We run sample and medicine transport inside hospitals under contract, and we own and repair our machines.
We need an indoor delivery robot with four lockers and an arm, to carry samples from wards to the laboratory day and night.

1. Volume is 200 robots a year. Aim for a price of 20,000 euros each, with all tooling spread over the first 600.
2. It carries 30 kg, shared evenly between four separately locked lockers. Each takes a transport box 170 mm wide, 190 high and 350 deep. A 50 ml leak stays inside and is wiped out in place.
3. Travelling, it is at most 560 mm wide, 620 long and 1,300 high. Empty, it weighs at most 80 kg. It turns round inside a lift car of 1,100 x 1,400 mm.
4. The doors open by themselves. They sweep at most 100 mm in front of the body and 150 mm beside it, and press on a hand with no more than 40 N.
5. Fully loaded, it travels at 0.85 m/s, crosses sills of 12 mm, and stops before a stair ahead.
6. From 250 mm away it presses lift buttons 900 to 1,300 mm above the floor with 5 N, and it holds an ISO ID-1 card to wall readers. The arm carries 200 g at its tip.
7. It runs 24 hours on a charge, driving a fifth of the time, at a mean draw of about 50 W. It recharges without help in 8 hours.
8. Anyone beside it can stop every motor by hand. Without power the lockers stay locked, a key opens them, and staff can push the robot away.
9. Outer surfaces and lockers are wiped daily with hospital disinfectant.
10. One technician changes the battery on site in 15 minutes with hand tools.

## Design

**What the lift and the ward ask for**

The robot must be slim, low and heavy at the foot. I plan for 70 kg empty and 100 kg loaded. The load cases that matter are a full stop before a stair, a 12 mm sill, a hand in a door, and the arm stretched out level with 200 g at its tip.

**Four lockers, two by two**

A single column of four would be narrower, but each locker with its door drive takes 294 mm of height. Starting at the 303 mm sill, four reach 303 + 4 x 294 = 1,479 mm before any electronics, which is over the limit. Two rows of two end at 893 mm and leave the head for the computer, the control board and the arm.

Each liner is 190 mm wide and 218 high inside. It is rotationally moulded in HDPE, which stands up to disinfectant. A moulded ABS bezel frames its mouth, with a foam seal at the joint and an 18 mm lip along the front. That makes a tray of about 190 x 400 x 18 mm = 1.4 litres. The mat takes up some 0.2 of it. A 4 mm lip would do at rest, but it would stand only 1 mm above the mat, and a full stop heaps a leak up 12 mm.

**Doors that go round the corner**

A plain hinge would swing a 245 mm leaf straight at the person in front. Instead, each leaf is the coupler of a four-bar linkage: a straight link of 130 mm to its free edge and a bent one to its middle, at top and bottom. As the drive link turns 107 degrees, the leaf comes about 65 mm forward and ends about 92 mm outside the body's side, with the mouth clear.

A flush leaf would give a hand no hold when the power is off. So a fin is moulded on near the free edge, 80 mm high and 15 mm proud, to be pinched and drawn forward. It stands behind the bumper's nose and at half the door's height, so a door turned over still fits.

The links are 6 mm steel. The two bent ones sit on flats of one upright shaft, which keeps the leaf plumb.

A bus servo rated 1 N m drives the upper straight link through a 30:45 toothed belt, which gives 1.5 N m. All axes are upright, so no weight works against it, and its current limit sets the force on a hand. The belt pull is 1 / 0.0143 = 70 N, against 100 N allowed. A spring-shot bolt locks the link, so a power cut leaves a shut door locked.

**Wheels that keep their grip**

Two hub motors on the middle axis let the robot turn on the spot, with four castors at the corners. Wheels bolted rigidly to the chassis would lose contact on an uneven floor. On a swinging arm, driving and braking would change their load. So each motor rides on an upright profile rail.

The spring gives 2 N/mm x 46 mm = 92 N. With the unit's own weight, about 125 N stands on each wheel. At a friction of 0.7 the pair grips with 175 N, and the motors pull 2 x 7 / 0.085 = 165 N. Accelerating 100 kg at 0.5 m/s² against 2% rolling drag needs 70 N.

A 75 mm castor meets a 12 mm sill badly. A fixed 80 mm wheel at each end therefore hangs 6 mm clear of the floor. It meets the sill only 6 mm up its rim and lifts the castors, which then have about 7 mm left to climb.

**Seeing the stair in time**

Four floor sensors look out under the light band, at spots 595 mm ahead of and behind the middle. The leading castors touch the floor at 176 - 24 = 152 mm, which leaves 0.44 m of warning. The motors could drive at 0.98 m/s, from which the loaded robot needs 0.98² / (2 x 1.65) = 0.29 m with 165 N of braking, plus 0.10 m for 0.1 s of delay. That would leave only 0.05 m, so the controller holds it to 0.85 m/s, which takes 0.85² / (2 x 1.65) = 0.22 m, plus 0.09 m.

**A day on one battery**

Standing takes about 43 W and driving at 0.85 m/s about 75 W. With a fifth of the time driven, the mean is 49.4 W. A 22.2 V, 55 Ah pack holds 1,221 Wh. It lies low in the base. The dock's contacts give 10 A, of which the running robot takes 2.

**An arm kept light for small servos**

The links are 285 and 262 mm long, with 125 mm from wrist to fingertip, on a turret at the leading end. I estimate 0.25 kg for the upper arm, 0.35 for the forearm and 0.1 for the hand.

| Joint | Needed, arm level | Rated | Peak |
|---|---|---|---|
| Shoulder | 9.81 x (0.25 x 0.14 + 0.35 x 0.42 + 0.1 x 0.60 + 0.2 x 0.67) = 3.7 N m | 5.1 | 10 |
| Elbow | 9.81 x (0.35 x 0.13 + 0.1 x 0.32 + 0.2 x 0.39) = 1.53 N m | 1.5 | 4.4 |
| Wrist | 9.81 x (0.1 x 0.05 + 0.2 x 0.125) = 0.3 N m | 1.5 | 4.4 |

Pressing a button at 900 mm adds 5 x 0.19 = 0.95 N m at the shoulder, and as much at the elbow when the upper arm is level. These three joints are held on both sides, by the servo's horn and by a bearing opposite.

The turret carries no weight about its axis. The finger stands 23.5 mm beside that axis, so a press asks for 0.12 N m of the servo's 1.5. Its belt runs 1:1, so the servo's absolute encoder still knows the turret's angle after a power cut. Two thin-section bearings 39 mm apart take the tilt: 3.7 / 0.039 = 95 N each.

**Tools only where 200 a year pays for them**

The price decides this. Doors and bezels need ribs, lugs and pegs, and four of each go into a robot, so they are injection moulded. A door turned over serves the opposite corner, so two door tools make all four. The liner has screw holes in both side walls, so one mould serves both hands.

An injection mould for the 786 mm high body shells would cost too much at 200 each. They are vacuum formed in 3 mm ABS, and their sides lean in slightly so that they leave the tool.

Small covers, pulleys and housings are sintered in PA12 with no tool at all. The frame is laser-cut plate: 4 mm steel in the base, 4 mm aluminium at the lockers, joined by turned and sawn posts.

Motors, servos, rails, castors, battery, motor driver, computer, scanner, cameras and locks are bought.

**Cables that only twist at the elbow**

The main harness crosses the scanner's slot in one sleeve and climbs behind the lockers. The arm's leads go through the turret's 18 mm bore. Two of them go on to the elbow and enter its servo's hollow stub on the axis, where they only twist. Its bore is 6 mm, so the camera's lead carries a 5 x 2.8 mm plug and is threaded first.

**Building it, and getting back in**

The chassis takes wheels, pillars, driver and battery, then the base deck and its shell. The front shell follows. Each locker row is finished on a bench with its doors, slid in from the front through the door opening and screwed down through its roof. Electronics tray and head come next, and the rear shell closes the back.

For a new battery, the two base hatches come off with two screws each, the plugs are drawn, and two more screws free the pack, which slides out from under its strap.

**Check against the brief**

1. Price: not costed; parts, work and tools, two for the bezels among them, must be added up before release. Formed shells, two door tools, one liner mould and sintered covers serve it.
2. Load and boxes: met. 7.5 kg a locker, or 150 N a row, stresses the floor plate at its slots to 150 x 444 / (8 x 490) = 17 N/mm² of about 160; the mouth is about 189 x 199 mm and the depth about 400. Leak: held while level, and by calculation on the move: setting off at 0.5 m/s² heaps 50 ml up √(2 x 50,000 x 0.05 / 190) = 5 mm above the mat. A full stop with the doors ahead and hardly any load, at 175 / 70 = 2.5 m/s², makes that √(2 x 50,000 x 0.255 / 190) = 12 mm, where the lip stands 18 - 3 = 15 mm. That heap is 12 / 0.255 = 47 mm long, and a box pushed to the back leaves it 50. A box left against the lip heaps it higher and can send it over, so a stop, not in the model yet, must hold boxes back, and the leak is to be tested on the move with boxes in. The mat lifts out for wiping in place.
3. Size: met, at 500 x 553 x 1,150 mm, the length taken over the screen. Turning: met, in a circle of 640 mm. Mass: 70 kg by estimate, to be weighed.
4. Door sweep: met, about 71 mm in front, at the grip, and 97 mm beside. Force on a hand: about 11 N at the free edge. As the door shuts, its rear edge moves only 27 mm per radian of the drive link, so at full torque it would press with 1.5 / 0.027 = 56 N. Over the link's last 20 degrees the controller therefore limits the servo to 0.6 N m, which makes it 0.6 x 1.5 / 0.027 = 33 N: met by calculation for closing, to be tested. Opening starts with the same 56 N outward, over the 40 allowed, so the limit must cover those 20 degrees both ways.
5. Speed: met, 0.85 m/s, where the controller holds it. Sill: to be tested at a run; from a standstill the loaded step wheel needs about 360 x 0.62 = 223 N, above the 175 N of grip, so the controller must back off and take a run-up. Stair: met by calculation on a dry floor, with 0.13 m to spare. A wet floor eats that margin, so near mapped stairs the controller slows the robot to 0.5 m/s, where 0.5² / (2 x 0.39) = 0.32 m/s² of braking is enough, or a friction of 0.13.
6. Buttons: reach met, 460 mm ahead of the bumper at 900 mm height and 500 at 1,300. At that full reach, the press at 900 mm takes the elbow to about 2.1 N m, above its rating but under its peak, so it must be brief. Card: met; the wrist turns it to face the reader. 200 g: by the estimated masses the level elbow needs 1.53 N m, just over its rating, with no reserve, so it needs a stronger servo or a lighter forearm, and a long hold is to be tested.
7. Running time: 24.7 hours at 49.4 W, to be tested, with almost no reserve as the pack ages: a loss of 3% ends it, so a larger pack must be chosen. Charging: 55 / 8 = 6.9 hours, to be tested.
8. Stop: met for wheels, doors and arm, by a button in the top deck; the cooling fan and the scanner spin on, and the buyer is still to be asked whether they may. Without power: the bolts stay shot, one key lock a row draws them, and another frees the wheel brakes; at 2% drag, 20 N then pushes it along. Opening a door by hand: each leaf has a grip to draw it by, and the pull that turns its servo's gears is to be tested; if too heavy, the drive needs a clutch.
9. Disinfectant: to be tested on the ABS and on the acrylic light band. The sintered PA12 is porous and must be sealed. The arm's covers overlap but have no seals, so it takes a damp cloth only.
10. Battery: six screws; the time is to be tested.

Soft springs cost some steadiness. I estimate that a push of 60 to 80 N at the grips makes the empty robot lean, and that about 115 N sideways tips it. Someone leaning on it could bring it down, so wheels and castors must stand wider and ballast go into the base, within the 60 mm and 10 kg that the brief leaves. How much is to be worked out and tested; the base shell changes with it. At 0.98 m/s, where driving adds 37 W, the full 10 kg would cut the spare before a stair to 0.44 - 0.98² / (2 x 1.5) - 0.10 = 0.02 m and use up the battery's reserve. The top speed of 0.85 m/s leaves 0.44 - 0.85² / (2 x 1.5) - 0.09 = 0.11 m, and driving then adds 37 x 1.1 x 0.85 / 0.98 = 35 W. The arm has no brakes and sinks slowly without power; whether it can trap a hand, and so needs a shoulder brake, is to be worked out.

**Too easy to push over as drawn**

Steadiness is missed. The model that follows still has the narrow stance and no ballast, which holds up its release and the base shell's tool.

design.py (build123d, millimetres) builds the pieces and their assembly, and ends with product, the parts list, where each made piece names the folder of its shop programs. Its other words: bodies: what moves as one, the first standing still; joins: how the copies of a body hold; joints: a tree, each at 0 in the pose drawn; stops: copies that meet at the end of a range; loops: pins that close a linkage; couples: gears, screws, belts and cables; rolls: how it runs on the floor; springs: their two ends; cables: drawn only; order: each copy with the way it comes from, and how far; show: about six seconds of the product at work; along: threaded on before the wire is fixed; carries: the load of its use; yearly: how many are made in a year; spec: the ratings, loads, sizes and flows of such a product; drives: what moves each axis; tools: tool points with their payload. Part 1 of 5:

FILE: design.py
"""Indoor hospital delivery robot: four powered lockers, a button-pressing arm, two sprung hub motors."""
import functools
import math

from build123d import *


# ---- Body in plan: crowned faces and round corners; the doors look toward -y
HALF_W, HALF_D = 246, 252
FRONT_R, SIDE_R, CORNER_R = 1300, 3000, 90
SIDE_LEAN = 65  # each side's centre lies past the seam, which gives the half shells their draft
WALL = 3

# ---- Base
SKIRT_Z, BASE_TOP, BASE_FLARE, BASE_DRAFT, BASE_EDGE, LEDGE = 22, 233, 2, 1.2, 9, 28
BUMPER_TOP, BUMPER_SIDE, BUMPER_NOSE, BUMPER_END = 56, 8, 18, 105
STRIP_T, STRIP_H, STRIP_SKIN, STRIP_END, BUMPER_LEAD = 2.5, 20, 2.8, 135, (76, 34)  # ribbon switch under the bumper's skin
BUMPER_WEB, BUMPER_HOLLOW = 2, (215, 51)  # the hollow behind the ribbon, which gives the bumper its stroke
HATCH_W, HATCH_H, HATCH_Z, HATCH_R, HATCH_SCREW_X = 204, 152, 136, 10, 53
SKIRT_SCREW_X, LID_SCREW = 129, (186, 190)
CHASSIS_Z, STEEL_T = 100, 4
CHASSIS_TOP, BASE_DECK_Z, BASE_DECK_TOP = CHASSIS_Z + STEEL_T, BASE_TOP - WALL - STEEL_T, BASE_TOP - WALL
PILLAR, PILLAR_D = (195, 120), 20
ANGLE_W, ANGLE_T, ANGLE_H, ANGLE_FOOT, ANGLE_SCREW, ANGLE_HOLES = 20, 2, 29, 22, 14, (11, 22)
CASTOR, CASTOR_D, CASTOR_W, CASTOR_HUB, CASTOR_TRAIL = (150, 176), 75, 25, 32, 24
CASTOR_PLATE, CASTOR_T, CASTOR_PITCH = (77, 67), 2.5, (61.5, 51.5)
STEP_Y, STEP_D, STEP_HUB, STEP_BORE, STEP_RISE = 205, 80, 25, 8.3, 6  # a wheel at each end, clear of the floor, lifts the castors onto a step
BRACKET_T, BRACKET_W, BRACKET_FLANGE, BRACKET_SCREWS, BRACKET_TOE = 3, 60, 28, (19, 18), (44.5, 24, 55)
WHEEL_D, WHEEL_W, WHEEL_TRAVEL, MOTOR_X, MOTOR_PCD, MOTOR_PILOT, MOTOR_NECK = 170, 46, (-10, 12), 164, 33, 20, 8.5
MOTOR_PLATE_T, MOTOR_PLATE_W, MOTOR_BOSS_R, MOTOR_WAY = 10, 44, 26, (100, 70)
MOTOR_NOTCH, MOTOR_LEAD_Z = (34, 24), 74  # the motor's cable rises with the wheel into a notch of the chassis, which reaches in from the motor's flange
RAIL_W, RAIL_L, RAIL_Z, RAIL_PITCH, RAIL_SINK = 15, 100, 156, 60, 5.3  # profile rail of size 15
CARRIAGE, CARRIAGE_Z, CARRIAGE_PITCH = (34, 61.4, 28), 150, 26
UPRIGHT, UPRIGHT_GROOVE, UPRIGHT_SLOT, UPRIGHT_SCREWS = (20, 30), 3, RAIL_W + 0.2, 16  # the rail is pushed against one shoulder of its groove as it is screwed down
LUG, LUG_BORE, LUG_SCREWS, SPRING_CAP, SPRING_CAP_SCREWS = (30, 40, 16), 14, 28, (34, 64, 3), 46
SPRING_Y, SPRING_OD, SPRING_WIRE, SPRING_FREE, SPRING_COILS = 50, 28, 2.5, 143, 12  # 125 N on each wheel, which leaves the castors 450 N to keep it level in a stop
GUIDE_D, STOP_T = 12, 3
BATTERY, BATTERY_Y, BATTERY_SCREWS = (180, 260, 90), -85, (60, -226)
STRAP_Y, STRAP_W, STRAP_FOOT, STRAP_SCREW_X = -60, 40, 22, 105
STRAP_GAP, PAD, PAD_RAMP = 3.5, (160, 36, 5), 10  # the pack slides in under a foam pad, which it squeezes by 30%
DRIVER, DRIVER_Y, DRIVER_SCREWS = (150, 97, 31), 101, (69, 30)
BOARD_T, BOARD_R, BOARD_LIFT = 1.6, 2, 10
POWER_BOARD, POWER_Y, POWER_HOLES = (234, 84), 194, [(x, y) for x in (-95, 0, 95) for y in (-37, 37)]
POWER_MIDDLE = (-17, 0)  # the board runs out to the left, where its copper cools the dock's diodes
CHARGE_W, CHARGE_H, CHARGE_Y, CHARGE_Z = 160, 60, 247.5, 162
CONTACT, CONTACT_T, CONTACT_X, CONTACT_GAP, CONTACT_SCREWS, SOCKET_X, RELEASE_X = (60, 10), 5, 14, 28, 40, -50, 62
TERMINAL_D, TERMINAL_L, RING_LUG = 8, 5, (8, 1.6, 14, 4.2)  # a brass sleeve through the panel; the lug's palm, its reach and its barrel
KEY_BARREL, KEY_FLATS, KEY_PLUG, KEY_TURN, KEY_STROKE, RELEASE_CASE = 19, 16, 14, 90, 12, (30, 16)  # the key locks that free the brakes and the doors
SCANNER_Y, SCANNER_D, SCANNER_SCREWS = 160, 77, 22
CLIFF, CLIFF_TOE, CLIFF_TILT = (154, 175), 15, 55  # at each corner a sensor looks out under the light band, at the floor 595 ahead and 267 aside
CLIFF_BRACKET, CLIFF_FOOT, CLIFF_SEAT, CLIFF_WINDOW, CLIFF_SCREWS, CLIFF_H = (22, 17, 40), (-13, 12), 11, (5, 36, 24), 28, 12
HARNESS, HARNESS_D, BAND_WAY, GROMMET_D = (-155, 128), 32, (40, 216), 12  # a pillar stands in the harness's shadow, as the scanner sees it

# ---- White body
BAND_Z, SHELL_Z, TOP_Z, RIM, BAND_W, SEAM_GAP = 274, 286, 1072, 6, 10, 0.3
FLOOR_TOP = SHELL_Z + STEEL_T
OPENING_Z, JAMB_Y, OPENING_R, BEVEL = (303, 893), -128, 45, 10
WINDOW_W, WINDOW_Z, WINDOW_SCREW_X, WINDOW_SCREW_Z = 220, (922, 1045), 120, (950, 1015)
GRIP_Y, GRIP_Z, GRIP_W, GRIP_H = 90, 978, 56, 52
SHELL_BLOCK, PEG_IN, PEG_D, PEG_DEEP, BLOCK_HOLE_Z, TONGUE = (25, 20, 25), 17, 5, 10, 18, (30, 60)
LOW_BLOCK_Y, TOP_BLOCK_Y, TOP_BLOCK_X, REAR_SCREW_X, TONGUE_Z = -32, -60, 146, 120, (400, 600, 800, 1000)

# ---- Lockers: heights from the middle of a row, places for the right-hand locker
ROW_Z, ROW_PITCH = 451, 294
LINER_X, LINER_W, LINER_Y, LINER_R = 101, 196, (-192, 205), 8
ROOM_H, LINER_GAP = 228, 4  # the liner stands on the floor plate and is free under the roof, for its scatter
LINER_SCREW_Z, POST_Y, POST = (-5, -67), (-100, 73), 20
POST_X = LINER_X + (LINER_W + POST) / 2
PLATE_T, PLATE_HALF, PLATE_BACK = 4, 232, 208
PLATE_IN, PLATE_OUT = ROOM_H / 2, ROOM_H / 2 + PLATE_T
RISER, RISER_D, GUIDE_Y, GUIDE_HOLE = (217, 20), 16, 224, 35  # cable ways
SPACER, ROW_SPACER, SPACER_AF, SPACER_STUD = (222, 117), (222, 132), 14, 10  # staggered, so that a driver passes through each roof
BEZEL_GROW, BEZEL_HALF, BEZEL_EAR, BEZEL_WALL, BEZEL_PEGS = -12, 124, 82, 2.5, ((40, -215), (160, -207))
BEZEL_ROOT, PLATE_SETBACK = 1.5, 1  # the radius of the bezel's inside corners, 0.6 of its wall, and the room that the plates leave for it
SILL_H, SEAL_T, SEAL_GAP = 18, 3, 2  # a lip and a foam seal make a tray of bezel and liner, which holds 1.4 litres; a full stop heaps a leak up 12 above the mat
MAT_T, LIGHT_BOARD, LIGHT_Y, LIGHT_SCREWS, LIGHT_SLOT = 3, (16, 200), 40, (-92, 76), (12, 146)
DOOR_HALF, DOOR_GAP, DOOR_RIBS, DOOR_TAB, DRAFT = 146, 2, (-100, -10, 100), 34, 0.6
DOOR_GRIP = (20, 3, 80, 15)  # a fin: its distance from the robot's middle, thickness, height and how far it stands proud
DRIVE_PIVOT, SHAFT_PIVOT, DRIVE_PIN, GUIDE_PIN = (124, -167), (210, -150), (15, -238), (152, -228)
GUIDE_BENDS = ((171, -118), (156, -130))  # the gooseneck that clears the jamb
LINK_Z, LINK_T, LINK_W, DOOR_SWING = 130.5, 6, 12, 107
PIN_D, PIN_L, JOURNAL, SHAFT_D, SHAFT_FLATS, COLLAR_D = 5, 6, 8, 10, 6, 12
DOOR_STOP, SENSOR_AT, CORD_X = (32, 117.5), (55, -198), -45
LINK_HUB_D, NOTCH, LOCK_TURN = 42, (6.6, 4), 60  # the notch for the lock's bolt, so far round from the drive link
LOCK, LOCK_FOOT, LOCK_R, LOCK_PAD_T, LOCK_SCREWS, BOLT_D, BOLT_STROKE = (28, 16, 19), (30, 2.5), 39, 6, (9, 11.5), 6, 5
RACK_AT, RACK_W, RACK_T, RACK_STEP, RACK_DEEP, RACK_FOOT, RACK_HOLE, RACK_PITCH = (-123, -182), 86, 0.8, 20, 62, 42, 14, (20, 16)

# ---- Bus servo and the HTD 3M belt stages of the doors and the turret
SERVO_W, SERVO_L, SERVO_D, SERVO_NOSE, SERVO_HOLES = 28.5, 46.5, 34, 11.25, ((-11, -8), (11, -8), (-11, 32), (11, 32))
HORN_D, HORN_H, HORN_PCD = 20.5, 2, 16
BELT_PITCH, BELT_W, BELT_C, SMALL_TEETH, LARGE_TEETH, BELT_PLD = 3, 9, 138.6, 30, 45, 0.38
TURRET_BELT_C, TURRET_TEETH = 136.5, 120  # 1:1, so that the servo's encoder tells the turret's angle; 77 N of pull at stall
PULLEY_HUB, PULLEY_FACE, PULLEY_FLANGE, PULLEY_SCREW_R, PULLEY_WEB, HORN_GRIP = 6.5, 9.6, 1, 12, (2, 7), 9
CARRIER_T, CARRIER_W, CARRIER_SCREWS, BELT_TAKE_UP, SERVO_WINDOW = 3, 30, ((9, -19), (-9, 43)), 2, (-13, 37)  # the servo slides to tension its belt
SERVO_X = 217
SERVO_AT = (SERVO_X, DRIVE_PIVOT[1] + math.sqrt(BELT_C**2 - (SERVO_X - DRIVE_PIVOT[0]) ** 2))

# ---- Head
TRAY_Z, TRAY_T, TRAY_HALF_D, TOP_PLATE_Z, TOP_PLATE_T = 906, 3, 135, 1044, 5
HEAD_POST = (204, 122)
TOP_PLATE_TOP, DECK_Z = TOP_PLATE_Z + TOP_PLATE_T, TOP_Z - WALL
DECK_SCREWS = [(s * x, y) for x, y in ((190, -190), (65, -200), (205, -20), (60, -50), (95, 70), (190, 175), (100, 222)) for s in (-1, 1)]
COMPUTER, COMPUTER_X, COMPUTER_SCREWS = (110, 150, 45), -110, (40, 60)
CONTROL_BOARD, CONTROL_X, CONTROL_HOLES = (120, 160), 112, [(s * x, y) for x, y in ((54, -74), (40, 0), (54, 74)) for s in (-1, 1)]
SCREEN_AT, SCREEN_TILT, SCREEN_FACE, SCREEN_FOOT, SCREEN_GLASS = (0, -270.5, 986.5), 11.5, (232, 124, 14), (284, 146, 36), (188, 106)
SCREEN_SEAM, LENS_X, LENS_D = 3, -107.5, 4
SCREEN_LAND = 1  # the hood's foot ends square on the shell, in place of a feather edge
DISPLAY, CLAMP_SCREWS, SPEAKER_SCREW_X, SCREEN_CAMERA = (198, 116, 9), (105, 22), 41, (8, 32, 4.4)
DISPLAY_PAD, DISPLAY_PAD_Y, CLAMP_GAP = (180, 8, 3), 25, 2  # the clamp seats on its posts, and holds the display through two strips of foam
PANEL, PANEL_WALL, PANEL_Z, PANEL_PROUD, CAMERA, CAMERA_SCREW_X = (262, 140, 24), 2.2, 983, 8, (90, 25, 25), 22.5
CAMERA_SEATS, CAMERA_PORT_X, USB_WAY = ((1020, 0), (958, 30)), 36, (14, 8)  # the way passes the body of a USB-C plug, 12.35 x 6.5
FAN_X, FAN, FAN_PITCH, VENT_Z = 80, (40, 10), 32, 945
POD_AT, POD_FOOT, POD_TOP, POD_LEAN, POD_H, POD_BLEND, POD_SCREW = (135, -128), (74, 66), (58, 42), 5, 29, 13, 22
STOP_XY, STOP_WELL, STOP_WALL, STOP_PCD = (125, -45), 80, 2.5, 96  # in the top deck behind the right pod, within reach from the doors and from both sides
PUSH_X, PUSH_Z, PUSH_HOLE, PUSH_TRAVEL = 78, 1003, 22.2, 3  # the brakes' hold-to-release button, by the grips

# ---- Arm, folded
TURRET_Y, TURRET_R, TURRET_TOP, TURRET_PLATE_Z, TURRET_PLATE_T = 140, 90, 1114, 1063, 6
RING_BORE, RING_OD, RING_W, RING_Z, RING_PLAY, WAVE_H = 40, 52, 7, (1008, 1047), 0.02, 2.4
HOUSING_D, HOUSING_FLANGE, HOUSING_PCD, HUB_FLANGE, HUB_PCD, HUB_BORE, HUB_SPIGOT, HUB_END_PCD = 60, 84, 74, 64, 52, 18, 24, 29
TURRET_STOP_R = 60
SHOULDER, ELBOW, WRIST = (TURRET_Y, 1090), (-145, 1092), (115, 1122.5)  # y and z of each axis
ARM_X, CHEEK_T, ARM_Z, ARM_END_R = (-44, -3), 3, (1075, 1102), 15  # ARM_X: the side plates' inner faces
ARM_SHELL_Y, ARM_SCREW_Y, ARM_NOSE = (-92, 118), (-82, -25, 32), (13, 27)  # ARM_NOSE: how far the drive plate's top and foot stand before the elbow
TIE_BARS, TIE_D, STUB_BORE, SERVO_CHANNEL = ((114, 1087), (-70, 1087)), 4, 6, (6.4, 9.5)  # the cables are tied in the upper arm, and cross the elbow in its servo's hollow stub
ELBOW_SLOT, ELBOW_SLOT_Y, CAP_R, CAP_TAIL, CAP_H, CAP_WALL = (16, 8), -104, (11, 7), 45, 12.5, 1.6  # the cables' way through the idler plate, and their cover
ELBOW_SCREWS = ((-128, 1079), (-104, 1079))
BIG_SERVO, BIG_HORN, BIG_PCD, BIG_SCREWS = (82, 42), 32, 20, ((42, -14), (42, 14), (74, -14), (74, 14))
IDLER, IDLER_SCREWS, IDLER_SHIM = (10, 36, 32), 24, (10, 1)  # the shim bears on the bearing's inner ring only
COVER_SCREWS = ((20, 70), (20, -70), (55, 50), (55, -50)), ((-66, 36), (-66, -36))
FOREARM_X, FOREARM_SEAM, FOREARM_R, FOREARM_WALL, ELBOW_TILT = (-43, -3.5), -23, 18.5, 1.8, 45
FOREARM_SCREWS = ((-56, 1112), (0, 1133), (56, 1112))
FOREARM_BAND, EYE_WINDOW, EYE_WINDOW_AT, EYE_WINDOW_TURN = (-108, -98, 0.6), (14, 7, 0.8), (-78, 1109), 35
HAND_Y, HAND_HALF, HAND_SCREW_Y, FINGER_D, FINGER_L, CARD = (137, 170), 12.5, (146, 162), 10, 70, (85.6, 54, 0.76)
EYE_X, EYE_Y, EYE_Z, EYE = (-96, -61), (-112, -82), (1084, 1141), (30, 22, 30)
EYE_AT, EYE_SCREWS, EYE_LEAD, EYE_R, EYE_PLAY = (-74, 1122), ((-73, 1116), (-73, 1131)), (-95, 1131), 3, 0.4

CLEAR = {2: 2.2, 2.5: 2.8, 3: 3.4, 4: 4.5, 5: 5.5, 6: 6.6, 8: 9}  # clearance holes
SUNK = {2: 4.48, 3: 6, 4: 8.96, 5: 11.2}  # countersunk heads
PILOT = 2.3  # for screws of 2.9 and 3 that form their own thread
CLINCH = {4: 5.4, 8: 10.5}  # holes for self-clinching nuts
TIGHT, PIN_TIGHT, LEAD_IN = 0.01, 0.02, 0.4  # how far the seats of bearings and of pins are reamed under size, and the chamfer at their mouths
LOW = (Align.CENTER, Align.CENTER, Align.MIN)
FLIP, BEHIND = Rot(0, 180, 0), Rot(0, 0, 180)


# ======================================================================== shared geometry
def four(x, y):
    return [(-x, -y), (x, -y), (-x, y), (x, y)]


def ring(pcd, count=4, start=45):
    return [(pcd / 2 * math.cos(a), pcd / 2 * math.sin(a)) for a in (math.radians(start + 360 * k / count) for k in range(count))]


def heading(a, b):
    return math.degrees(math.atan2(b[1] - a[1], b[0] - a[0]))


def crossing(a, ra, b, rb, side):
    """Where the circles about a and b meet, to the left (1) or right (-1) of the line from a to b."""
    d = math.dist(a, b)
    turn = math.radians(heading(a, b)) + side * math.acos((ra**2 + d**2 - rb**2) / (2 * ra * d))
    return a[0] + ra * math.cos(turn), a[1] + ra * math.sin(turn)


FRONT_C, SIDE_C = (0, FRONT_R - HALF_D), (HALF_W - SIDE_R, SIDE_LEAN)
CORNER_C = crossing(FRONT_C, FRONT_R - CORNER_R, SIDE_C, SIDE_R - CORNER_R, 1)
CORNER_FROM, CORNER_TO = heading(FRONT_C, CORNER_C), heading(SIDE_C, CORNER_C)


def wall_at(x=None, y=None, z=0, grow=0):
    """A place on the front or rear (given x, and y's sign) or on a side (given y, and x's sign); its X points outward."""
    on_side = abs(x) == 1
    if on_side:
        centre, r, turn = SIDE_C, SIDE_R + grow, math.degrees(math.asin((-abs(y) - SIDE_LEAN) / (SIDE_R + grow)))
    else:
        centre, r, turn = FRONT_C, FRONT_R + grow, -math.degrees(math.acos(abs(x) / (FRONT_R + grow)))
    u, v = math.cos(math.radians(turn)), math.sin(math.radians(turn))
    sx, sy = math.copysign(1, x), -math.copysign(1, y)
    return Pos(sx * (centre[0] + r * u), sy * (centre[1] + r * v), z) * Rot(0, 0, heading((0, 0), (sx * u, sy * v)))


@functools.cache
def plan(grow=0, past=0):
    """The body's outline, grown outward. With past: its front half only, run on so far beyond the seam."""
    corner = [Vector(CORNER_C) + Vector(CORNER_R + grow, 0).rotate(Axis.Z, a) for a in (CORNER_FROM, CORNER_TO)]
    points = [Vector(0, -HALF_D - grow), *corner, Vector(SIDE_C[0] + math.sqrt((SIDE_R + grow) ** 2 - (SIDE_LEAN - past) ** 2), past)]
    with BuildSketch() as outline:
        with BuildLine():
            for sy in (1,) if past else (1, -1):
                nose, a, b, seam = ((p.X, sy * p.Y) for p in points)
                ThreePointArc((-a[0], a[1]), nose, a)
                for sx in (1, -1):
                    RadiusArc((sx * a[0], a[1]), (sx * b[0], b[1]), -sx * sy * (CORNER_R + grow))
                    RadiusArc((sx * b[0], b[1]), (sx * seam[0], seam[1]), -sx * sy * (SIDE_R + grow))
            if past:
                Line(seam, (-seam[0], seam[1]))
        make_face()
    return outline.sketch


def prism(z0, z1, grow=0):
    return Solid.extrude(Pos(0, 0, z0) * plan(grow).face(), (0, 0, z1 - z0))


def span(x, y, z):
    """A box between two values on each axis."""
    return Solid.make_box(x[1] - x[0], y[1] - y[0], z[1] - z[0], Plane((x[0], y[0], z[0])))


def rod(at, d, z0, z1):
    """A round bar along the Z of a place."""
    return at * Solid.make_cylinder(d / 2, z1 - z0, Plane((0, 0, z0)))


def tile(w, h, r):
    face = Face.make_rect(w, h)
    return face.fillet_2d(r, face.vertices()) if r else face


def slab(plane, w, h, r, z0, z1):
    """A block with round corners, along a plane's normal."""
    return plane.location * Pos(0, 0, z0) * Solid.extrude(tile(w, h, r), (0, 0, z1 - z0))


def discs(places, d):
    with BuildSketch() as holes:
        with Locations(*places):
            Circle(d / 2)
    return holes.sketch


def countersink(at, m):
    """The seat of a 90 degree head, below the place's face."""
    return at * Solid.make_cone(SUNK[m] / 2, CLEAR[m] / 2, (SUNK[m] - CLEAR[m]) / 2, Plane((0, 0, 0), z_dir=(0, 0, -1)))


def lead_in(at, d):
    """The chamfer at the mouth of a bore, below the place's face."""
    return at * Solid.make_cone(d / 2 + LEAD_IN, d / 2 - 0.1, LEAD_IN + 0.1, Plane((0, 0, 0), z_dir=(0, 0, -1)))


def turned(*points):
    """A solid of revolution about Z from (radius, z) corners."""
    return Solid.revolve(Face(Wire.make_polygon([(r, 0, z) for r, z in points])), 360, Axis.Z)


def along_x(y, z, x=0):
    """A place on an axis that runs along x; its Z is +x, its X is +y."""
    return Plane.YZ.location * Pos(y, z, x)


OUTWARD = Rot(0, 90, 0)  # turns a place's Z into its X


# ======================================================================== base
def base_grow(z):
    return BASE_FLARE - (z - SKIRT_Z) * math.tan(math.radians(BASE_DRAFT))


@functools.cache
def base_body(grow=0, foot=SKIRT_Z, top=None):
    """The base's drafted outside, grown outward; rounded at the top unless that is given."""
    with BuildPart() as body:
        extrude(Pos(0, 0, foot) * plan(base_grow(foot) + grow), (top or BASE_TOP + grow) - foot, dir=(0, 0, 1), taper=BASE_DRAFT)
        if not top:
            fillet(body.edges().group_by(Axis.Z)[-1], BASE_EDGE + grow)
    return body.part


def base_wall(x, side, z, grow=0):
    """A place on the base's front (-1) or rear (1); its Z points outward."""
    return wall_at(x, side, z, base_grow(z) + grow) * Rot(0, 90 - BASE_DRAFT, 0)


SKIRT_SCREW_Z = CHASSIS_Z - ANGLE_HOLES[0]
SKIRT_ANGLES = [wall_at(x, y, CHASSIS_Z, base_grow(CHASSIS_Z) - WALL) * Rot(180, 0, 0) for x, y in four(SKIRT_SCREW_X, 1)]
SKIRT_SCREWS = [at * Pos(WALL + base_grow(SKIRT_SCREW_Z) - base_grow(CHASSIS_Z) + 0.1, 0, ANGLE_HOLES[0]) * OUTWARD for at in SKIRT_ANGLES]
HATCH_BACK, HATCH_SCREW_Z = -230, BASE_DECK_Z - ANGLE_HOLES[1]
HATCH_ANGLES = [end * Pos(x, HATCH_BACK, BASE_DECK_Z) * Rot(0, 0, -90) * Rot(180, 0, 0) for end in (Pos(), BEHIND) for x in (-HATCH_SCREW_X, HATCH_SCREW_X)]
HATCH_SCREWS = [at * Pos(4, 0, ANGLE_HOLES[1]) * OUTWARD for at in HATCH_ANGLES]
BUMPER_LEAD_AT = [base_wall(-side * BUMPER_LEAD[0], side, BUMPER_LEAD[1]) for side in (-1, 1)]


def angle_feet(places):
    return [tuple((at * Pos(-ANGLE_SCREW, 0, 0)).position)[:2] for at in places]


def make_base_shell():
    with BuildPart() as shell:
        add(base_body())
        add(base_body(-WALL, SKIRT_Z - 5), mode=Mode.SUBTRACT)
        add(prism(BASE_DECK_Z, BASE_TOP + 1, -LEDGE), mode=Mode.SUBTRACT)
        add(slab(Plane.XZ.shift_origin((0, 0, HATCH_Z)), HATCH_W, HATCH_H, HATCH_R, 230, 270), mode=Mode.SUBTRACT)
        add(slab(Plane.XZ.shift_origin((0, 0, HATCH_Z)), HATCH_W, HATCH_H, HATCH_R, -270, -230), mode=Mode.SUBTRACT)  # for the charge panel
        add([rod(at, CLEAR[4], -6, 1) for at in SKIRT_SCREWS], mode=Mode.SUBTRACT)
        add([rod(at, 6, -6, 1) for at in BUMPER_LEAD_AT], mode=Mode.SUBTRACT)
    return shell.part


def make_base_lid():
    with BuildPart() as lid:
        with BuildSketch():
            add(plan(-LEDGE - 0.8))
            add(discs(four(*PILLAR), PILLAR_D + 1), mode=Mode.SUBTRACT)
            add(discs(four(*LID_SCREW) + angle_feet(HATCH_ANGLES), CLEAR[4]), mode=Mode.SUBTRACT)
            add(discs([(0, SCANNER_Y)], SCANNER_D + 3), mode=Mode.SUBTRACT)
            add(discs([HARNESS], HARNESS_D + 7), mode=Mode.SUBTRACT)
            add(discs(UPRIGHT_HOLES, 12), mode=Mode.SUBTRACT)
            with Locations(*GUIDES):
                RectangleRounded(SPRING_CAP[0] + 1, SPRING_CAP[1] + 1, 6.5, mode=Mode.SUBTRACT)
        extrude(amount=WALL)
    return lid.part


def make_hatch():
    face = Plane.XZ.shift_origin((0, 0, HATCH_Z))
    screws = [Plane.XZ.shift_origin((x, 0, HATCH_SCREW_Z)) for x in (-HATCH_SCREW_X, HATCH_SCREW_X)]
    with BuildPart() as hatch:
        add(slab(face, HATCH_W - 2, HATCH_H - 2, HATCH_R - 1, 244, 270).cut(base_body(-WALL)))
        add(slab(face, HATCH_W - 2, HATCH_H - 2, HATCH_R - 1, 241, 270).cut(slab(face, HATCH_W - 7, HATCH_H - 7, HATCH_R - 3.5, 240, 271)))  # rim
        add([slab(at, 27, 13, 6, -HATCH_BACK, 270) for at in screws])
        add([span((x - 15, x + 15), (-270, -232), (CHASSIS_Z - 4.3, CHASSIS_Z - 0.3)) for x in (-60, 60)])  # tongues under the chassis
        add(base_body(), mode=Mode.INTERSECT)
        add([slab(at, 22, 8, 3.9, 4 - HATCH_BACK, 270) for at in screws], mode=Mode.SUBTRACT)
        add([rod(at.location, CLEAR[4], 230, 270) for at in screws], mode=Mode.SUBTRACT)
        add(span((-15, 15), (-STEP_Y - STEP_D / 2 - 1.5, -230), (55, 70)), mode=Mode.SUBTRACT)  # room for the step wheel
    return hatch.part


def under_skin(depth, z0, z1):
    """What lies deeper than depth in the bumper."""
    return Pos(0, BUMPER_SIDE - BUMPER_NOSE) * prism(z0, z1, BUMPER_SIDE - depth)


def bumper_slot(gap, z0, z1):
    """The ribbon's place, across the nose and round both corners."""
    band = under_skin(STRIP_SKIN - gap, z0, z1).cut(under_skin(STRIP_SKIN + STRIP_T + gap, z0, z1))
    return band & span((-300, 300), (-300, gap - STRIP_END), (z0, z1))


def bumper_hollows():
    """Open from below: the ribbon's slot, the hollow behind it and the way of its lead"""
    (half, top), (x, z), foot = BUMPER_HOLLOW, BUMPER_LEAD, SKIRT_Z - 1
    hollow = under_skin(STRIP_SKIN + STRIP_T + BUMPER_WEB, foot, top).cut(prism(foot, top, BASE_FLARE + BUMPER_WEB)) & span((-half, half), (-300, -200), (foot, top))
    way = span((x - 4, x + 4), (-300, -240), (foot, z + 4)) & under_skin(STRIP_SKIN + 1, foot, top)
    return [bumper_slot(0, foot, SKIRT_Z + STRIP_H + 2), hollow, way]


def make_bumper():
    with BuildPart() as bumper:
        extrude(Pos(0, BUMPER_SIDE - BUMPER_NOSE, SKIRT_Z) * plan(BUMPER_SIDE, 1), BUMPER_TOP - SKIRT_Z, dir=(0, 0, 1), taper=BASE_DRAFT)
        fillet(bumper.edges().group_by(Axis.Z)[-1].filter_by(GeomType.CIRCLE), 4)
        split(bisect_by=Plane.XZ.offset(BUMPER_END))
        add(base_body(), mode=Mode.SUBTRACT)
        add(bumper_hollows(), mode=Mode.SUBTRACT)
    return bumper.part


CHARGE_FACE = Plane((0, CHARGE_Y, CHARGE_Z), x_dir=(1, 0, 0), z_dir=(0, 1, 0))
CONTACT_AT = [CHARGE_FACE.location * Pos(CONTACT_X, v) for v in (-CONTACT_GAP / 2, CONTACT_GAP / 2)]
SOCKET_AT, SWITCH_AT = (CHARGE_FACE.location * Pos(SOCKET_X, v) for v in (-CONTACT_GAP / 2, CONTACT_GAP / 2))
RELEASE_AT = CHARGE_FACE.location * Pos(RELEASE_X, 0)


def key_barrel(z0, z1, play=0):
    """The M19 x 1 barrel of a cam lock, with its two flats."""
    return rod(Pos(), KEY_BARREL + play, z0, z1) & slab(Plane.XY, KEY_FLATS + play, 2 * KEY_BARREL, 0, z0, z1)


def make_charge_panel():
    """The rear hatch, over the fuse, the power board and the motor driver"""
    with BuildPart() as panel:
        add(BEHIND * make_hatch())
        add(slab(CHARGE_FACE, CHARGE_W + 6, CHARGE_H + 6, 9, -WALL, 8) & base_body(-1))
        add(slab(CHARGE_FACE, CHARGE_W, CHARGE_H, 6, 0, 8), mode=Mode.SUBTRACT)
        add([rod(at * Pos(u, 0), CLEAR[3], -5, 1) for at in CONTACT_AT for u in (-CONTACT_SCREWS / 2, CONTACT_SCREWS / 2)], mode=Mode.SUBTRACT)
        add([rod(at, TERMINAL_D + 0.4, -5, 1) for at in CONTACT_AT], mode=Mode.SUBTRACT)
        add([rod(SOCKET_AT, 8.3, -5, 1), RELEASE_AT * key_barrel(-5, 1, 0.3)], mode=Mode.SUBTRACT)
        add(slab(Plane(SWITCH_AT), 18.9, 12.8, 0, -5, 1), mode=Mode.SUBTRACT)  # its ends grip the rocker switch
    return panel.part


def make_charge_contact():
    """Two screws hold it to the panel; a third, in the middle, clamps its lead metal to metal"""
    with BuildPart() as contact:
        with BuildSketch():
            SlotOverall(*CONTACT)
            add(discs([(-CONTACT_SCREWS / 2, 0), (CONTACT_SCREWS / 2, 0)], 3), mode=Mode.SUBTRACT)
            Circle(2, mode=Mode.SUBTRACT)
        extrude(amount=CONTACT_T)
    return contact.part


RAIL_X, SPRING_X = MOTOR_X - MOTOR_PLATE_T - CARRIAGE[2], MOTOR_X - MOTOR_PLATE_T - LUG[0] / 2
UPRIGHT_X, LUG_BOTTOM = RAIL_X + UPRIGHT_GROOVE - UPRIGHT[0] / 2, CHASSIS_TOP + STOP_T - WHEEL_TRAVEL[0]
LUG_TOP = LUG_BOTTOM + LUG[2]
GUIDE_STEP = LUG_TOP + WHEEL_TRAVEL[1] + STOP_T
UPRIGHT_HOLES, GUIDES = four(UPRIGHT_X, UPRIGHT_SCREWS / 2), [(-SPRING_X, -SPRING_Y), (SPRING_X, SPRING_Y)]  # the left drive is the right one turned round
CAP_HOLES = [(0, -SPRING_CAP_SCREWS / 2), (0, SPRING_CAP_SCREWS / 2)]
CAP_SCREWS = [(x + u, y + v) for x, y in GUIDES for u, v in CAP_HOLES]
CASTOR_HOLES = four(CASTOR_PITCH[0] / 2, CASTOR_PITCH[1] / 2)
CASTOR_SCREWS = [(x + u, y + v) for x, y in four(*CASTOR) for u, v in CASTOR_HOLES]
BRACKET_HOLES = [(x, y + v) for y in (-STEP_Y, STEP_Y) for x, v in four(STEP_HUB / 2 + BRACKET_SCREWS[0], BRACKET_SCREWS[1])]
MOTOR_WAYS = [(-MOTOR_WAY[0], MOTOR_WAY[1]), MOTOR_WAY]
STRAP_HOLES = [(x, STRAP_Y + v) for x, v in four(STRAP_SCREW_X, STRAP_W / 4)]
BATTERY_HOLES = [(-BATTERY_SCREWS[0], BATTERY_SCREWS[1]), BATTERY_SCREWS]
DRIVER_HOLES = [(x, DRIVER_Y + v) for x, v in four(*DRIVER_SCREWS)]
POWER_POSTS = [(x, POWER_Y + v) for x, v in POWER_HOLES]


def make_chassis_plate():
    with BuildPart() as plate:
        with BuildSketch():
            add(plan(-8))
            with Locations((-230, 0), (230, 0)):
                RectangleRounded(124, WHEEL_D + 14, 6, mode=Mode.SUBTRACT)  # wheel wells
                RectangleRounded(168, 2 * MOTOR_BOSS_R + 12, 6, mode=Mode.SUBTRACT)  # motor plates
            with Locations((-MOTOR_X, 0), (MOTOR_X, 0)):
                RectangleRounded(2 * MOTOR_NOTCH[0], MOTOR_NOTCH[1], 6, mode=Mode.SUBTRACT)  # motor cables
            add(discs(four(*PILLAR), CLEAR[8]), mode=Mode.SUBTRACT)
            add(discs(CASTOR_SCREWS, CLINCH[8]), mode=Mode.SUBTRACT)
            add(discs(UPRIGHT_HOLES + GUIDES, CLEAR[6]), mode=Mode.SUBTRACT)
            add(discs(BRACKET_HOLES, 6), mode=Mode.SUBTRACT)
            add(discs(STRAP_HOLES + BATTERY_HOLES + DRIVER_HOLES + angle_feet(SKIRT_ANGLES), 4), mode=Mode.SUBTRACT)
            add(discs(POWER_POSTS, 3), mode=Mode.SUBTRACT)
            add(discs(MOTOR_WAYS, RISER_D), mode=Mode.SUBTRACT)
        extrude(amount=STEEL_T)
    return plate.part


SCANNER_HOLES = [(u, SCANNER_Y + v) for u, v in four(SCANNER_SCREWS, SCANNER_SCREWS)]


def make_base_deck():
    with BuildPart() as deck:
        with BuildSketch():
            add(plan(-12))
            add(discs([HARNESS], HARNESS_D), mode=Mode.SUBTRACT)
            RectangleRounded(180, 200, 20, mode=Mode.SUBTRACT)
            add(discs(four(*PILLAR), CLEAR[8]), mode=Mode.SUBTRACT)
            add(discs(UPRIGHT_HOLES, CLEAR[6]), mode=Mode.SUBTRACT)
            add(discs(GUIDES, SPRING_OD + 2), mode=Mode.SUBTRACT)
            add(discs(CAP_SCREWS, 5), mode=Mode.SUBTRACT)
            add(discs(four(*LID_SCREW) + angle_feet(HATCH_ANGLES), 4), mode=Mode.SUBTRACT)
            add(discs(SCANNER_HOLES, CLEAR[3]), mode=Mode.SUBTRACT)
            add(discs([(0, SCANNER_Y)], 14), mode=Mode.SUBTRACT)
        extrude(amount=STEEL_T)
    return deck.part


def bent_strip(corners, t, width):
    """Sheet of thickness t folded along a centre line in XZ, with inside radius t; centred on y."""
    with BuildLine(Plane.XZ) as path:
        FilletPolyline(*corners, radius=1.5 * t)
    line = path.wire()
    return Solid.sweep(Plane(line @ 0, x_dir=(0, 1, 0), z_dir=line % 0) * Face.make_rect(width, t), line)


ANGLE_LINE = [(-ANGLE_FOOT, ANGLE_T / 2), (-ANGLE_T / 2, ANGLE_T / 2), (-ANGLE_T / 2, ANGLE_H)]


def make_cover_angle():
    with BuildPart() as angle:
        add(bent_strip(ANGLE_LINE, ANGLE_T, ANGLE_W))
        add(rod(Pos(-ANGLE_SCREW, 0), CLEAR[4], -1, 3), mode=Mode.SUBTRACT)
        add([rod(Pos(0, 0, z) * OUTWARD, CLINCH[4], -3, 1) for z in ANGLE_HOLES], mode=Mode.SUBTRACT)
    return angle.part


STRAP_X, STRAP_TOP = (BATTERY[0] + ANGLE_T) / 2 + 2.5, BATTERY[2] + STRAP_GAP + ANGLE_T / 2
STRAP_LINE = [(-STRAP_X - STRAP_FOOT, ANGLE_T / 2), (-STRAP_X, ANGLE_T / 2), (-STRAP_X, STRAP_TOP), (STRAP_X, STRAP_TOP), (STRAP_X, ANGLE_T / 2), (STRAP_X + STRAP_FOOT, ANGLE_T / 2)]


def make_battery_strap():
    with BuildPart() as strap:
        add(bent_strip(STRAP_LINE, ANGLE_T, STRAP_W))
        add([rod(Pos(x, y - STRAP_Y), CLEAR[4], -1, 3) for x, y in STRAP_HOLES], mode=Mode.SUBTRACT)
    return strap.part


PAD_LINE = [(-PAD[1] / 2, 0), (PAD_RAMP - PAD[1] / 2, -PAD[2]), (PAD[1] / 2 - PAD_RAMP, -PAD[2]), (PAD[1] / 2, 0)]


def make_battery_pad():
    """Hangs under the strap; its ramps lead the pack in and out"""
    with BuildPart() as pad:
        with BuildSketch(Plane.YZ):
            Polygon(*PAD_LINE, align=None)
        extrude(amount=PAD[0] / 2, both=True)
    return pad.part


def tapped_bore(m, depth, z, way):
    """A blind thread from the face at z, going down (-1) or up (1); the tap drill runs three pitches further."""
    pitch = {3: 0.5, 4: 0.7, 5: 0.8, 6: 1, 8: 1.25}[m]
    r, floor = {8: 3.4}.get(m, (m - pitch) / 2), depth + 3 * pitch
    return turned(*((u, z + way * v) for u, v in ((0, 0), (m / 2, 0), (m / 2, depth), (r, depth), (r, floor), (0, floor + 0.6 * r))))


def bar(*steps, edge=0.5):
    """The outline of a stepped bar from (diameter, length) pairs, rising from z = 0, both ends chamfered."""
    points, z = [], 0
    for d, length in steps:
        points += [(d / 2, z), (d / 2, z + length)]
        z += length
    (r0, _), (r1, _) = points[0], points[-1]
    return [(r0 - edge, 0), (r0, edge), *points[1:-1], (r1, z - edge), (r1 - edge, z)]


def solid_bar(outline):
    return turned((0, outline[0][1]), *outline, (0, outline[-1][1]))


PILLAR_L, SLOT_SPACER_L = BASE_DECK_Z - CHASSIS_TOP, SHELL_Z - BASE_DECK_TOP
PILLAR_LINE, PILLAR_TAP, SLOT_SPACER_LINE = bar((PILLAR_D, PILLAR_L)), 22, bar((PILLAR_D, SLOT_SPACER_L))
GUIDE_LINE, GUIDE_TAP = bar((GUIDE_D, GUIDE_STEP - CHASSIS_TOP), (PILLAR_D, BASE_DECK_TOP - GUIDE_STEP), (8, 2.5)), 14


def make_base_pillar():
    with BuildPart() as pillar:
        add(solid_bar(PILLAR_LINE))
        add([tapped_bore(8, PILLAR_TAP, 0, 1), tapped_bore(8, PILLAR_TAP, PILLAR_L, -1)], mode=Mode.SUBTRACT)
    return pillar.part


def make_slot_spacer():
    with BuildPart() as spacer:
        add(solid_bar(SLOT_SPACER_LINE))
        Cylinder(CLEAR[8] / 2, SLOT_SPACER_L, align=LOW, mode=Mode.SUBTRACT)
    return spacer.part


def make_harness_sleeve():
    """Leads the cables across the scanner's slot and lines the holes of both decks"""
    with BuildPart() as tube:
        add(solid_bar(bar((HARNESS_D - 0.5, STEEL_T + 0.1), (HARNESS_D + 6, SLOT_SPACER_L - 0.2), (HARNESS_D - 0.5, STEEL_T + 0.1))))
        Cylinder(HARNESS_D / 2 - 2.5, SLOT_SPACER_L + 2 * STEEL_T, align=LOW, mode=Mode.SUBTRACT)
    return tube.part


def make_spring_guide():
    with BuildPart() as guide:
        add(solid_bar(GUIDE_LINE))
        add(tapped_bore(6, GUIDE_TAP, 0, 1), mode=Mode.SUBTRACT)
    return guide.part


def make_stop_ring():
    with BuildPart() as stop:
        Cylinder(PILLAR_D / 2, STOP_T, align=LOW)
        Cylinder(GUIDE_D / 2, STOP_T, align=LOW, mode=Mode.SUBTRACT)
    return stop.part


SPRING_L = BASE_DECK_TOP - LUG_TOP


def make_wheel_spring():
    with BuildPart() as spring:
        Cylinder(SPRING_OD / 2, SPRING_L, align=LOW)
        Cylinder(SPRING_OD / 2 - SPRING_WIRE, SPRING_L, align=LOW, mode=Mode.SUBTRACT)
    return spring.part


def make_spring_cap():
    """Its two long screws draw the spring down, once the deck is fast"""
    with BuildPart() as cap:
        with BuildSketch():
            RectangleRounded(*SPRING_CAP[:2], 6)
            add(discs([(0, 0)], 8.3), mode=Mode.SUBTRACT)
            add(discs(CAP_HOLES, CLEAR[5]), mode=Mode.SUBTRACT)
        extrude(amount=SPRING_CAP[2])
    return cap.part


AXLE, LUG_MID = (0, WHEEL_D / 2), LUG_BOTTOM + LUG[2] / 2
MOTOR_HOLES = [(AXLE[0] + u, AXLE[1] + v) for u, v in ring(MOTOR_PCD)]
CARRIAGE_HOLES = four(CARRIAGE_PITCH / 2, CARRIAGE_PITCH / 2)
SLIDE_HOLES = [(u, CARRIAGE_Z + v) for u, v in CARRIAGE_HOLES]
LUG_HOLES = [(SPRING_Y + u, LUG_MID) for u in (-LUG_SCREWS / 2, LUG_SCREWS / 2)]
RAIL_HOLES = [(0, RAIL_Z + v) for v in (-RAIL_PITCH / 2, RAIL_PITCH / 2)]
LUG_TAP, UPRIGHT_TAP = 17, 12


def make_motor_plate():
    """Hangs the hub motor from the carriage; lies with the robot's y along X and its z along Y"""
    half, ear, top = MOTOR_PLATE_W / 2, SPRING_Y + LUG[1] / 2 + 2, CARRIAGE_Z + MOTOR_PLATE_W / 2
    with BuildPart() as plate:
        with BuildSketch() as outline:
            Polygon((-half, AXLE[1]), (half, AXLE[1]), (half, LUG_BOTTOM), (ear, LUG_BOTTOM), (ear, LUG_TOP), (half, top), (-half, top), align=None)
            add(discs([AXLE], 2 * MOTOR_BOSS_R))
            fillet(outline.vertices().filter_by(lambda v: v.Y > AXLE[1]), 5)
            add(discs([AXLE], MOTOR_PILOT), mode=Mode.SUBTRACT)
            add(discs(MOTOR_HOLES + LUG_HOLES, CLEAR[5]), mode=Mode.SUBTRACT)
            add(discs(SLIDE_HOLES, CLEAR[4]), mode=Mode.SUBTRACT)
        extrude(amount=MOTOR_PLATE_T)
        add(lead_in(Pos(*AXLE, MOTOR_PLATE_T), MOTOR_PILOT), mode=Mode.SUBTRACT)
    return plate.part


def make_spring_lug():
    """Seats the spring, and runs between the two stop rings"""
    with BuildPart() as lug:
        Box(*LUG)
        Cylinder(LUG_BORE / 2, LUG[2], mode=Mode.SUBTRACT)
        add([along_x(y - SPRING_Y, 0) * tapped_bore(5, LUG_TAP, LUG[0] / 2, -1) for y, _ in LUG_HOLES], mode=Mode.SUBTRACT)
    return lug.part


def make_rail_upright():
    """Stands between chassis and deck; the rail lies in its groove"""
    face, half = UPRIGHT[0] / 2, UPRIGHT_SLOT / 2
    with BuildPart() as upright:
        Box(*UPRIGHT, PILLAR_L, align=LOW)
        add(span((face - UPRIGHT_GROOVE, face), (-half, half), (0, PILLAR_L)), mode=Mode.SUBTRACT)
        add([rod(along_x(y, z - CHASSIS_TOP), 4, -face, face) for y, z in RAIL_HOLES], mode=Mode.SUBTRACT)
        add([Pos(0, s * UPRIGHT_SCREWS / 2) * tapped_bore(6, UPRIGHT_TAP, z, way) for s in (-1, 1) for z, way in ((0, 1), (PILLAR_L, -1))], mode=Mode.SUBTRACT)
    return upright.part


STEP_AXLE = (CHASSIS_Z - STEP_RISE - STEP_D / 2, 0)


def bracket_leg(start):
    """Seen from the side, X running down from the chassis; its toe stands behind the skirt and backs the bumper."""
    toe, bottom, top = BRACKET_TOE[0], CHASSIS_Z - BRACKET_TOE[1], CHASSIS_Z - BRACKET_TOE[2]
    side = [(start, BRACKET_W / 2), (top - 5, BRACKET_W / 2), (top, toe), (bottom, toe)]
    with BuildSketch() as leg:
        Polygon(*((x, -y) for x, y in side), *side[::-1], align=None)
        fillet(leg.vertices().filter_by(lambda v: v.X > top - 6), 3)
    return leg.sketch


def make_step_bracket():
    """Lies on its leg, with the flange folded up"""
    t = BRACKET_T
    with BuildPart() as bracket:
        add(bent_strip([(t / 2, BRACKET_FLANGE), (t / 2, t / 2), (3 * t, t / 2)], t, BRACKET_W))
        extrude(bracket_leg(3 * t), t, dir=(0, 0, 1))
        add([rod(along_x(s * BRACKET_SCREWS[1], BRACKET_SCREWS[0]), CLEAR[6], 0, t) for s in (-1, 1)], mode=Mode.SUBTRACT)
        add(rod(Pos(*STEP_AXLE), STEP_BORE, 0, t), mode=Mode.SUBTRACT)
    return bracket.part

def bare_board(size, holes, middle=(0, 0), d=3.2):
    with BuildPart() as board:
        with BuildSketch():
            with Locations(middle):
                RectangleRounded(*size, BOARD_R)
            add(discs(holes, d), mode=Mode.SUBTRACT)
        extrude(amount=BOARD_T)
    return board.part


# Where the plugs stand on each board
POWER_PLUGS = {"battery": (-80, -26), "driver": (-8, -26), "arm": (30, -34), "servos": (91, -10), "logic": (91, 18)}
POWER_PLUGS |= {"dock": (-87, 31), "socket": (-78, 31), "stop": (-13, 35), "standby": (12, 35), "sense": (-44, 38)}
DOOR_LEADS = ("upper sensor", "lower sensor", "bus", "lower light", "upper light")
CONTROL_PLUGS = {f"{side} {name}": (-52, 12 * (5 * i + k) - 54) for i, side in enumerate(("left", "right")) for k, name in enumerate(DOOR_LEADS)}
CONTROL_PLUGS |= {f"{side} {row} lock": (-41, CONTROL_PLUGS[f"{side} {row} light"][1] - 6) for side in ("left", "right") for row in ("lower", "upper")}
CONTROL_PLUGS |= {name: (x, 70) for name, x in (("servos", -38), ("logic", -22), ("band", 2), ("fan", 14), ("arm", 36))}
CONTROL_PLUGS |= {name: (x, -70) for name, x in (("computer", -36), ("host", -16), ("sense", 8), ("wheels", 30))}
CONTROL_PLUGS |= {f"{name} bus": (52, 54 - 22 * k) for k, name in enumerate(("shoulder", "arm", "turret"))}
MAIN_FUSE, LIGHT_PLUG, LIGHT_HOLES = (-82, -13), (0, 92), [(0, y) for y in LIGHT_SCREWS]


def make_power_board():
    with BuildPart() as board:
        add(bare_board(POWER_BOARD, POWER_HOLES, POWER_MIDDLE))
        with Locations(Pos(*MAIN_FUSE) * Pos(1.25, 6.4)):  # the fuse holder's peg
            Hole(1.2)
    return board.part


def make_control_board():
    return bare_board(CONTROL_BOARD, CONTROL_HOLES)


def make_light_board():
    return bare_board(LIGHT_BOARD, LIGHT_HOLES)


# ======================================================================== white body
LOW_BLOCKS = [wall_at(s, LOW_BLOCK_Y, FLOOR_TOP + ANGLE_HOLES[1] + BLOCK_HOLE_Z, -WALL - 0.05) for s in (-1, 1)]
FRONT_BLOCKS = [wall_at(x, y, TOP_PLATE_Z, -WALL - 0.05) for x, y in ((-1, TOP_BLOCK_Y), (1, TOP_BLOCK_Y), (-TOP_BLOCK_X, -1), (TOP_BLOCK_X, -1))]
SIDE_ANGLES = [at * Pos(-PEG_IN, s * SHELL_BLOCK[1] / 2, -ANGLE_HOLES[1] - BLOCK_HOLE_Z) * Rot(0, 0, -s * 90) for at, s in zip(LOW_BLOCKS, (-1, 1))]
REAR_ANGLES = [wall_at(x, 1, FLOOR_TOP, -WALL - 0.05) for x in (-REAR_SCREW_X, REAR_SCREW_X)]
HEAD_ANGLES = [wall_at(x, 1, TOP_PLATE_Z, -WALL - 0.05) * Rot(180, 0, 0) for x in (-TOP_BLOCK_X, TOP_BLOCK_X)]
REAR_SCREWS = [at * Pos(WALL + 0.1, 0, ANGLE_HOLES[0]) * OUTWARD for at in REAR_ANGLES + HEAD_ANGLES]
CORD_LOCKS = [wall_at(CORD_X, 1, ROW_Z + k * ROW_PITCH + LINK_Z + LINK_T / 2, 0.02) * OUTWARD for k in (0, 1)]
GRIPS = [wall_at(s, GRIP_Y, GRIP_Z) * OUTWARD * Rot(0, 0, 90) for s in (-1, 1)]


def window_screws(side):
    return [wall_at(x, side, z, -WALL - 0.02) * Rot(0, -90, 0) for x in (-WINDOW_SCREW_X, WINDOW_SCREW_X) for z in WINDOW_SCREW_Z]


CLIFF_AT = [Pos(x, y, FLOOR_TOP) * Rot(0, 0, math.copysign(90 - math.copysign(CLIFF_TOE, x), y)) for x, y in four(*CLIFF)]  # X is the way that each looks
CLIFF_LEG = Pos(0, 0, ANGLE_T / 2) * Rot(0, -CLIFF_TILT, 0)  # the middle of the bracket's leg, X up along it
CLIFF_LINE = [(-CLIFF_BRACKET[0], ANGLE_T / 2), (0, ANGLE_T / 2), tuple((CLIFF_LEG * Pos(CLIFF_BRACKET[1], 0)).position)[::2]]
CLIFF_FACE = CLIFF_LEG * Pos(CLIFF_SEAT, 0, -ANGLE_T / 2) * FLIP  # Z is the line of sight
CLIFF_TAPS = [CLIFF_FACE * Pos(0, s * CLIFF_SCREWS / 2) for s in (-1, 1)]
CLIFF_FEET = [(CLIFF_FOOT[0], s * CLIFF_FOOT[1]) for s in (-1, 1)]


def make_cliff_bracket():
    with BuildPart() as bracket:
        add(bent_strip(CLIFF_LINE, ANGLE_T, CLIFF_BRACKET[2]))
        add([rod(Pos(*p), CLEAR[4], -1, 3) for p in CLIFF_FEET] + [rod(at, 3, -3, 1) for at in CLIFF_TAPS], mode=Mode.SUBTRACT)
    return bracket.part


def make_floor_deck():
    near, far, wide = CLIFF_WINDOW
    with BuildPart() as deck:
        with BuildSketch():
            add(plan(-WALL - 1.5))
            add(discs(four(*PILLAR), CLEAR[8]), mode=Mode.SUBTRACT)
            add(discs(four(*SPACER), CLINCH[8]), mode=Mode.SUBTRACT)
            add(discs(angle_feet(SIDE_ANGLES + REAR_ANGLES), 4), mode=Mode.SUBTRACT)
            add(discs([HARNESS], HARNESS_D), mode=Mode.SUBTRACT)
            add(discs([BAND_WAY], GROMMET_D), mode=Mode.SUBTRACT)
            add(discs([p for at in CLIFF_AT for p in in_plan(at, CLIFF_FEET)], 4), mode=Mode.SUBTRACT)
            with Locations(*(at * Pos((near + far) / 2, 0, -FLOOR_TOP) for at in CLIFF_AT)):
                RectangleRounded(far - near, wide, 2, mode=Mode.SUBTRACT)
        extrude(amount=STEEL_T)
    return deck.part


def half_ring(z0, z1, outer, inner, end):
    with BuildPart() as band:
        with BuildSketch(Plane.XY.offset(z0)):
            add(plan(outer))
            add(plan(inner), mode=Mode.SUBTRACT)
        extrude(amount=z1 - z0)
        split(bisect_by=Plane.XZ.offset(end))
    return band.part


def make_light_band():
    return half_ring(0, SHELL_Z - BAND_Z, -0.5, -BAND_W, 0.5)


@functools.cache
def half_body(grow, z0, z1, past=0):
    """The front half of the white body between two heights, grown outward, with the slope of its top rim."""
    knee = TOP_Z - RIM + grow * math.tan(math.radians(22.5))
    with BuildPart() as body:
        extrude(Pos(0, 0, z0) * plan(grow, 40), z1 - z0, dir=(0, 0, 1))
        chamfer(body.edges().group_by(Axis.Z)[-1].filter_by(GeomType.CIRCLE), z1 - knee)
        fillet(body.edges().filter_by(GeomType.CIRCLE).filter_by_position(Axis.Z, knee - 0.1, knee + 0.1), 8 + grow)
        split(bisect_by=Plane.XZ.offset(-past))
    return body.part


def side_x(y, grow=0):
    """How far out the front half of the body stands at y."""
    for centre, r, limit in ((SIDE_C, SIDE_R, CORNER_TO), (CORNER_C, CORNER_R, CORNER_FROM), (FRONT_C, FRONT_R, -90)):
        if y - centre[1] >= (r + grow) * math.sin(math.radians(limit)):
            return centre[0] + math.sqrt((r + grow) ** 2 - (y - centre[1]) ** 2)


@functools.cache
def door_bevel(grow):
    """The groove whose outer flank is the bevel over the doors; it runs round their corners and fades down the jambs."""
    rim, top, r = Wire(plan(0, 40).edges().filter_by(GeomType.CIRCLE)), OPENING_Z[1] + BEVEL, OPENING_R + BEVEL - 2
    y0, y1 = JAMB_Y + 2 - r, JAMB_Y + 2
    brow = [p for p in sorted((rim @ (0.5 + k / 140) for k in range(-60, 61)), key=lambda p: p.X) if p.X > -1 and p.Y < y0 - 4]
    side = [(y0 + r * math.sin(a), top - r + r * math.cos(a)) for a in (math.radians(7.5 * k) for k in range(13))] + [(y1 - k * k / 30, top - r - 7 * k) for k in range(1, 13)]
    right = [Vector(p.X, p.Y, top) for p in brow] + [Vector(side_x(y), y, z) for y, z in side]
    path = [Vector(-p.X, p.Y, p.Z) for p in right[:0:-1]] + right
    lean, sections = grow * math.tan(math.atan(0.5) / 2), []
    for k, p in enumerate(path):
        run = (path[min(k + 1, len(path) - 1)] - path[max(k - 1, 0)]).normalized()
        centre = FRONT_C if heading(CORNER_C, (abs(p.X), p.Y)) < CORNER_FROM else CORNER_C if heading(CORNER_C, (abs(p.X), p.Y)) < CORNER_TO else SIDE_C
        out = Vector(p.X - math.copysign(1, p.X) * centre[0], p.Y - centre[1]).normalized()
        down = run.cross(out).normalized()
        sections.append(Wire.make_polygon([p + down * u + out * (w + grow) for u, w in ((lean - 4, 2), (lean + 13, -6.5), (17, -6.5), (34, 2))]))
    return Solid.make_loft(sections[::2] if len(sections) % 4 == 1 else sections[1::2])


def door_field(gap):
    """The room of the four doors, seen from the side, less a gap all round."""
    return slab(Plane.YZ.shift_origin((0, JAMB_Y - 150, sum(OPENING_Z) / 2)), 300 - 2 * gap, OPENING_Z[1] - OPENING_Z[0] - 2 * gap, OPENING_R - gap, -300, 300)


def head_window():
    return slab(Plane.XZ.shift_origin((0, 0, sum(WINDOW_Z) / 2)), WINDOW_W, WINDOW_Z[1] - WINDOW_Z[0], 5, 220, 270)


def make_front_shell():
    with BuildPart() as shell:
        add(half_body(0, SHELL_Z + SEAM_GAP, TOP_Z, -SEAM_GAP).cut(door_bevel(0)))
        add(half_body(-WALL, SHELL_Z - 5, TOP_Z + 2).cut(door_bevel(-WALL)), mode=Mode.SUBTRACT)
        add([door_field(0), head_window()], mode=Mode.SUBTRACT)
        add([rod(at, CLEAR[3], -5, 1) for at in window_screws(-1)], mode=Mode.SUBTRACT)
    return shell.part


def make_rear_shell():
    """Lies as the front shell does, and is turned round in the robot."""
    with BuildPart() as shell:
        add(half_body(0, SHELL_Z + SEAM_GAP, TOP_Z, -SEAM_GAP))
        add(half_body(-WALL, SHELL_Z - 5, TOP_Z + 2), mode=Mode.SUBTRACT)
        add(head_window(), mode=Mode.SUBTRACT)
        add(slab(Plane.YZ.shift_origin((0, -GRIP_Y, GRIP_Z)), GRIP_W, GRIP_H, 8, -300, 300), mode=Mode.SUBTRACT)
        add([rod(at, CLEAR[3], -5, 1) for at in window_screws(-1)] + [rod(BEHIND * at, CLEAR[4], -5, 1) for at in REAR_SCREWS], mode=Mode.SUBTRACT)
        add([rod(BEHIND * at, KEY_BARREL + 0.5, -5, 1) for at in CORD_LOCKS], mode=Mode.SUBTRACT)  # for the key locks that free the doors
    return shell.part


def make_grip_cup():
    with BuildPart() as cup:
        add(slab(Plane.XY, GRIP_W + 6, GRIP_H + 6, 10, 0.05, 1.3))
        add(slab(Plane.XY, GRIP_W - 1.4, GRIP_H - 1, 7.5, -10, 0.05))
        add(slab(Plane.XY, GRIP_W - 5.4, GRIP_H - 5, 5.5, -8, 2), mode=Mode.SUBTRACT)
    return cup.part


PEG_AT, BLOCK_HOLE_AT = Pos(-PEG_IN, 0), Pos(-PEG_IN, 0, -BLOCK_HOLE_Z) * Rot(90, 0, 0)
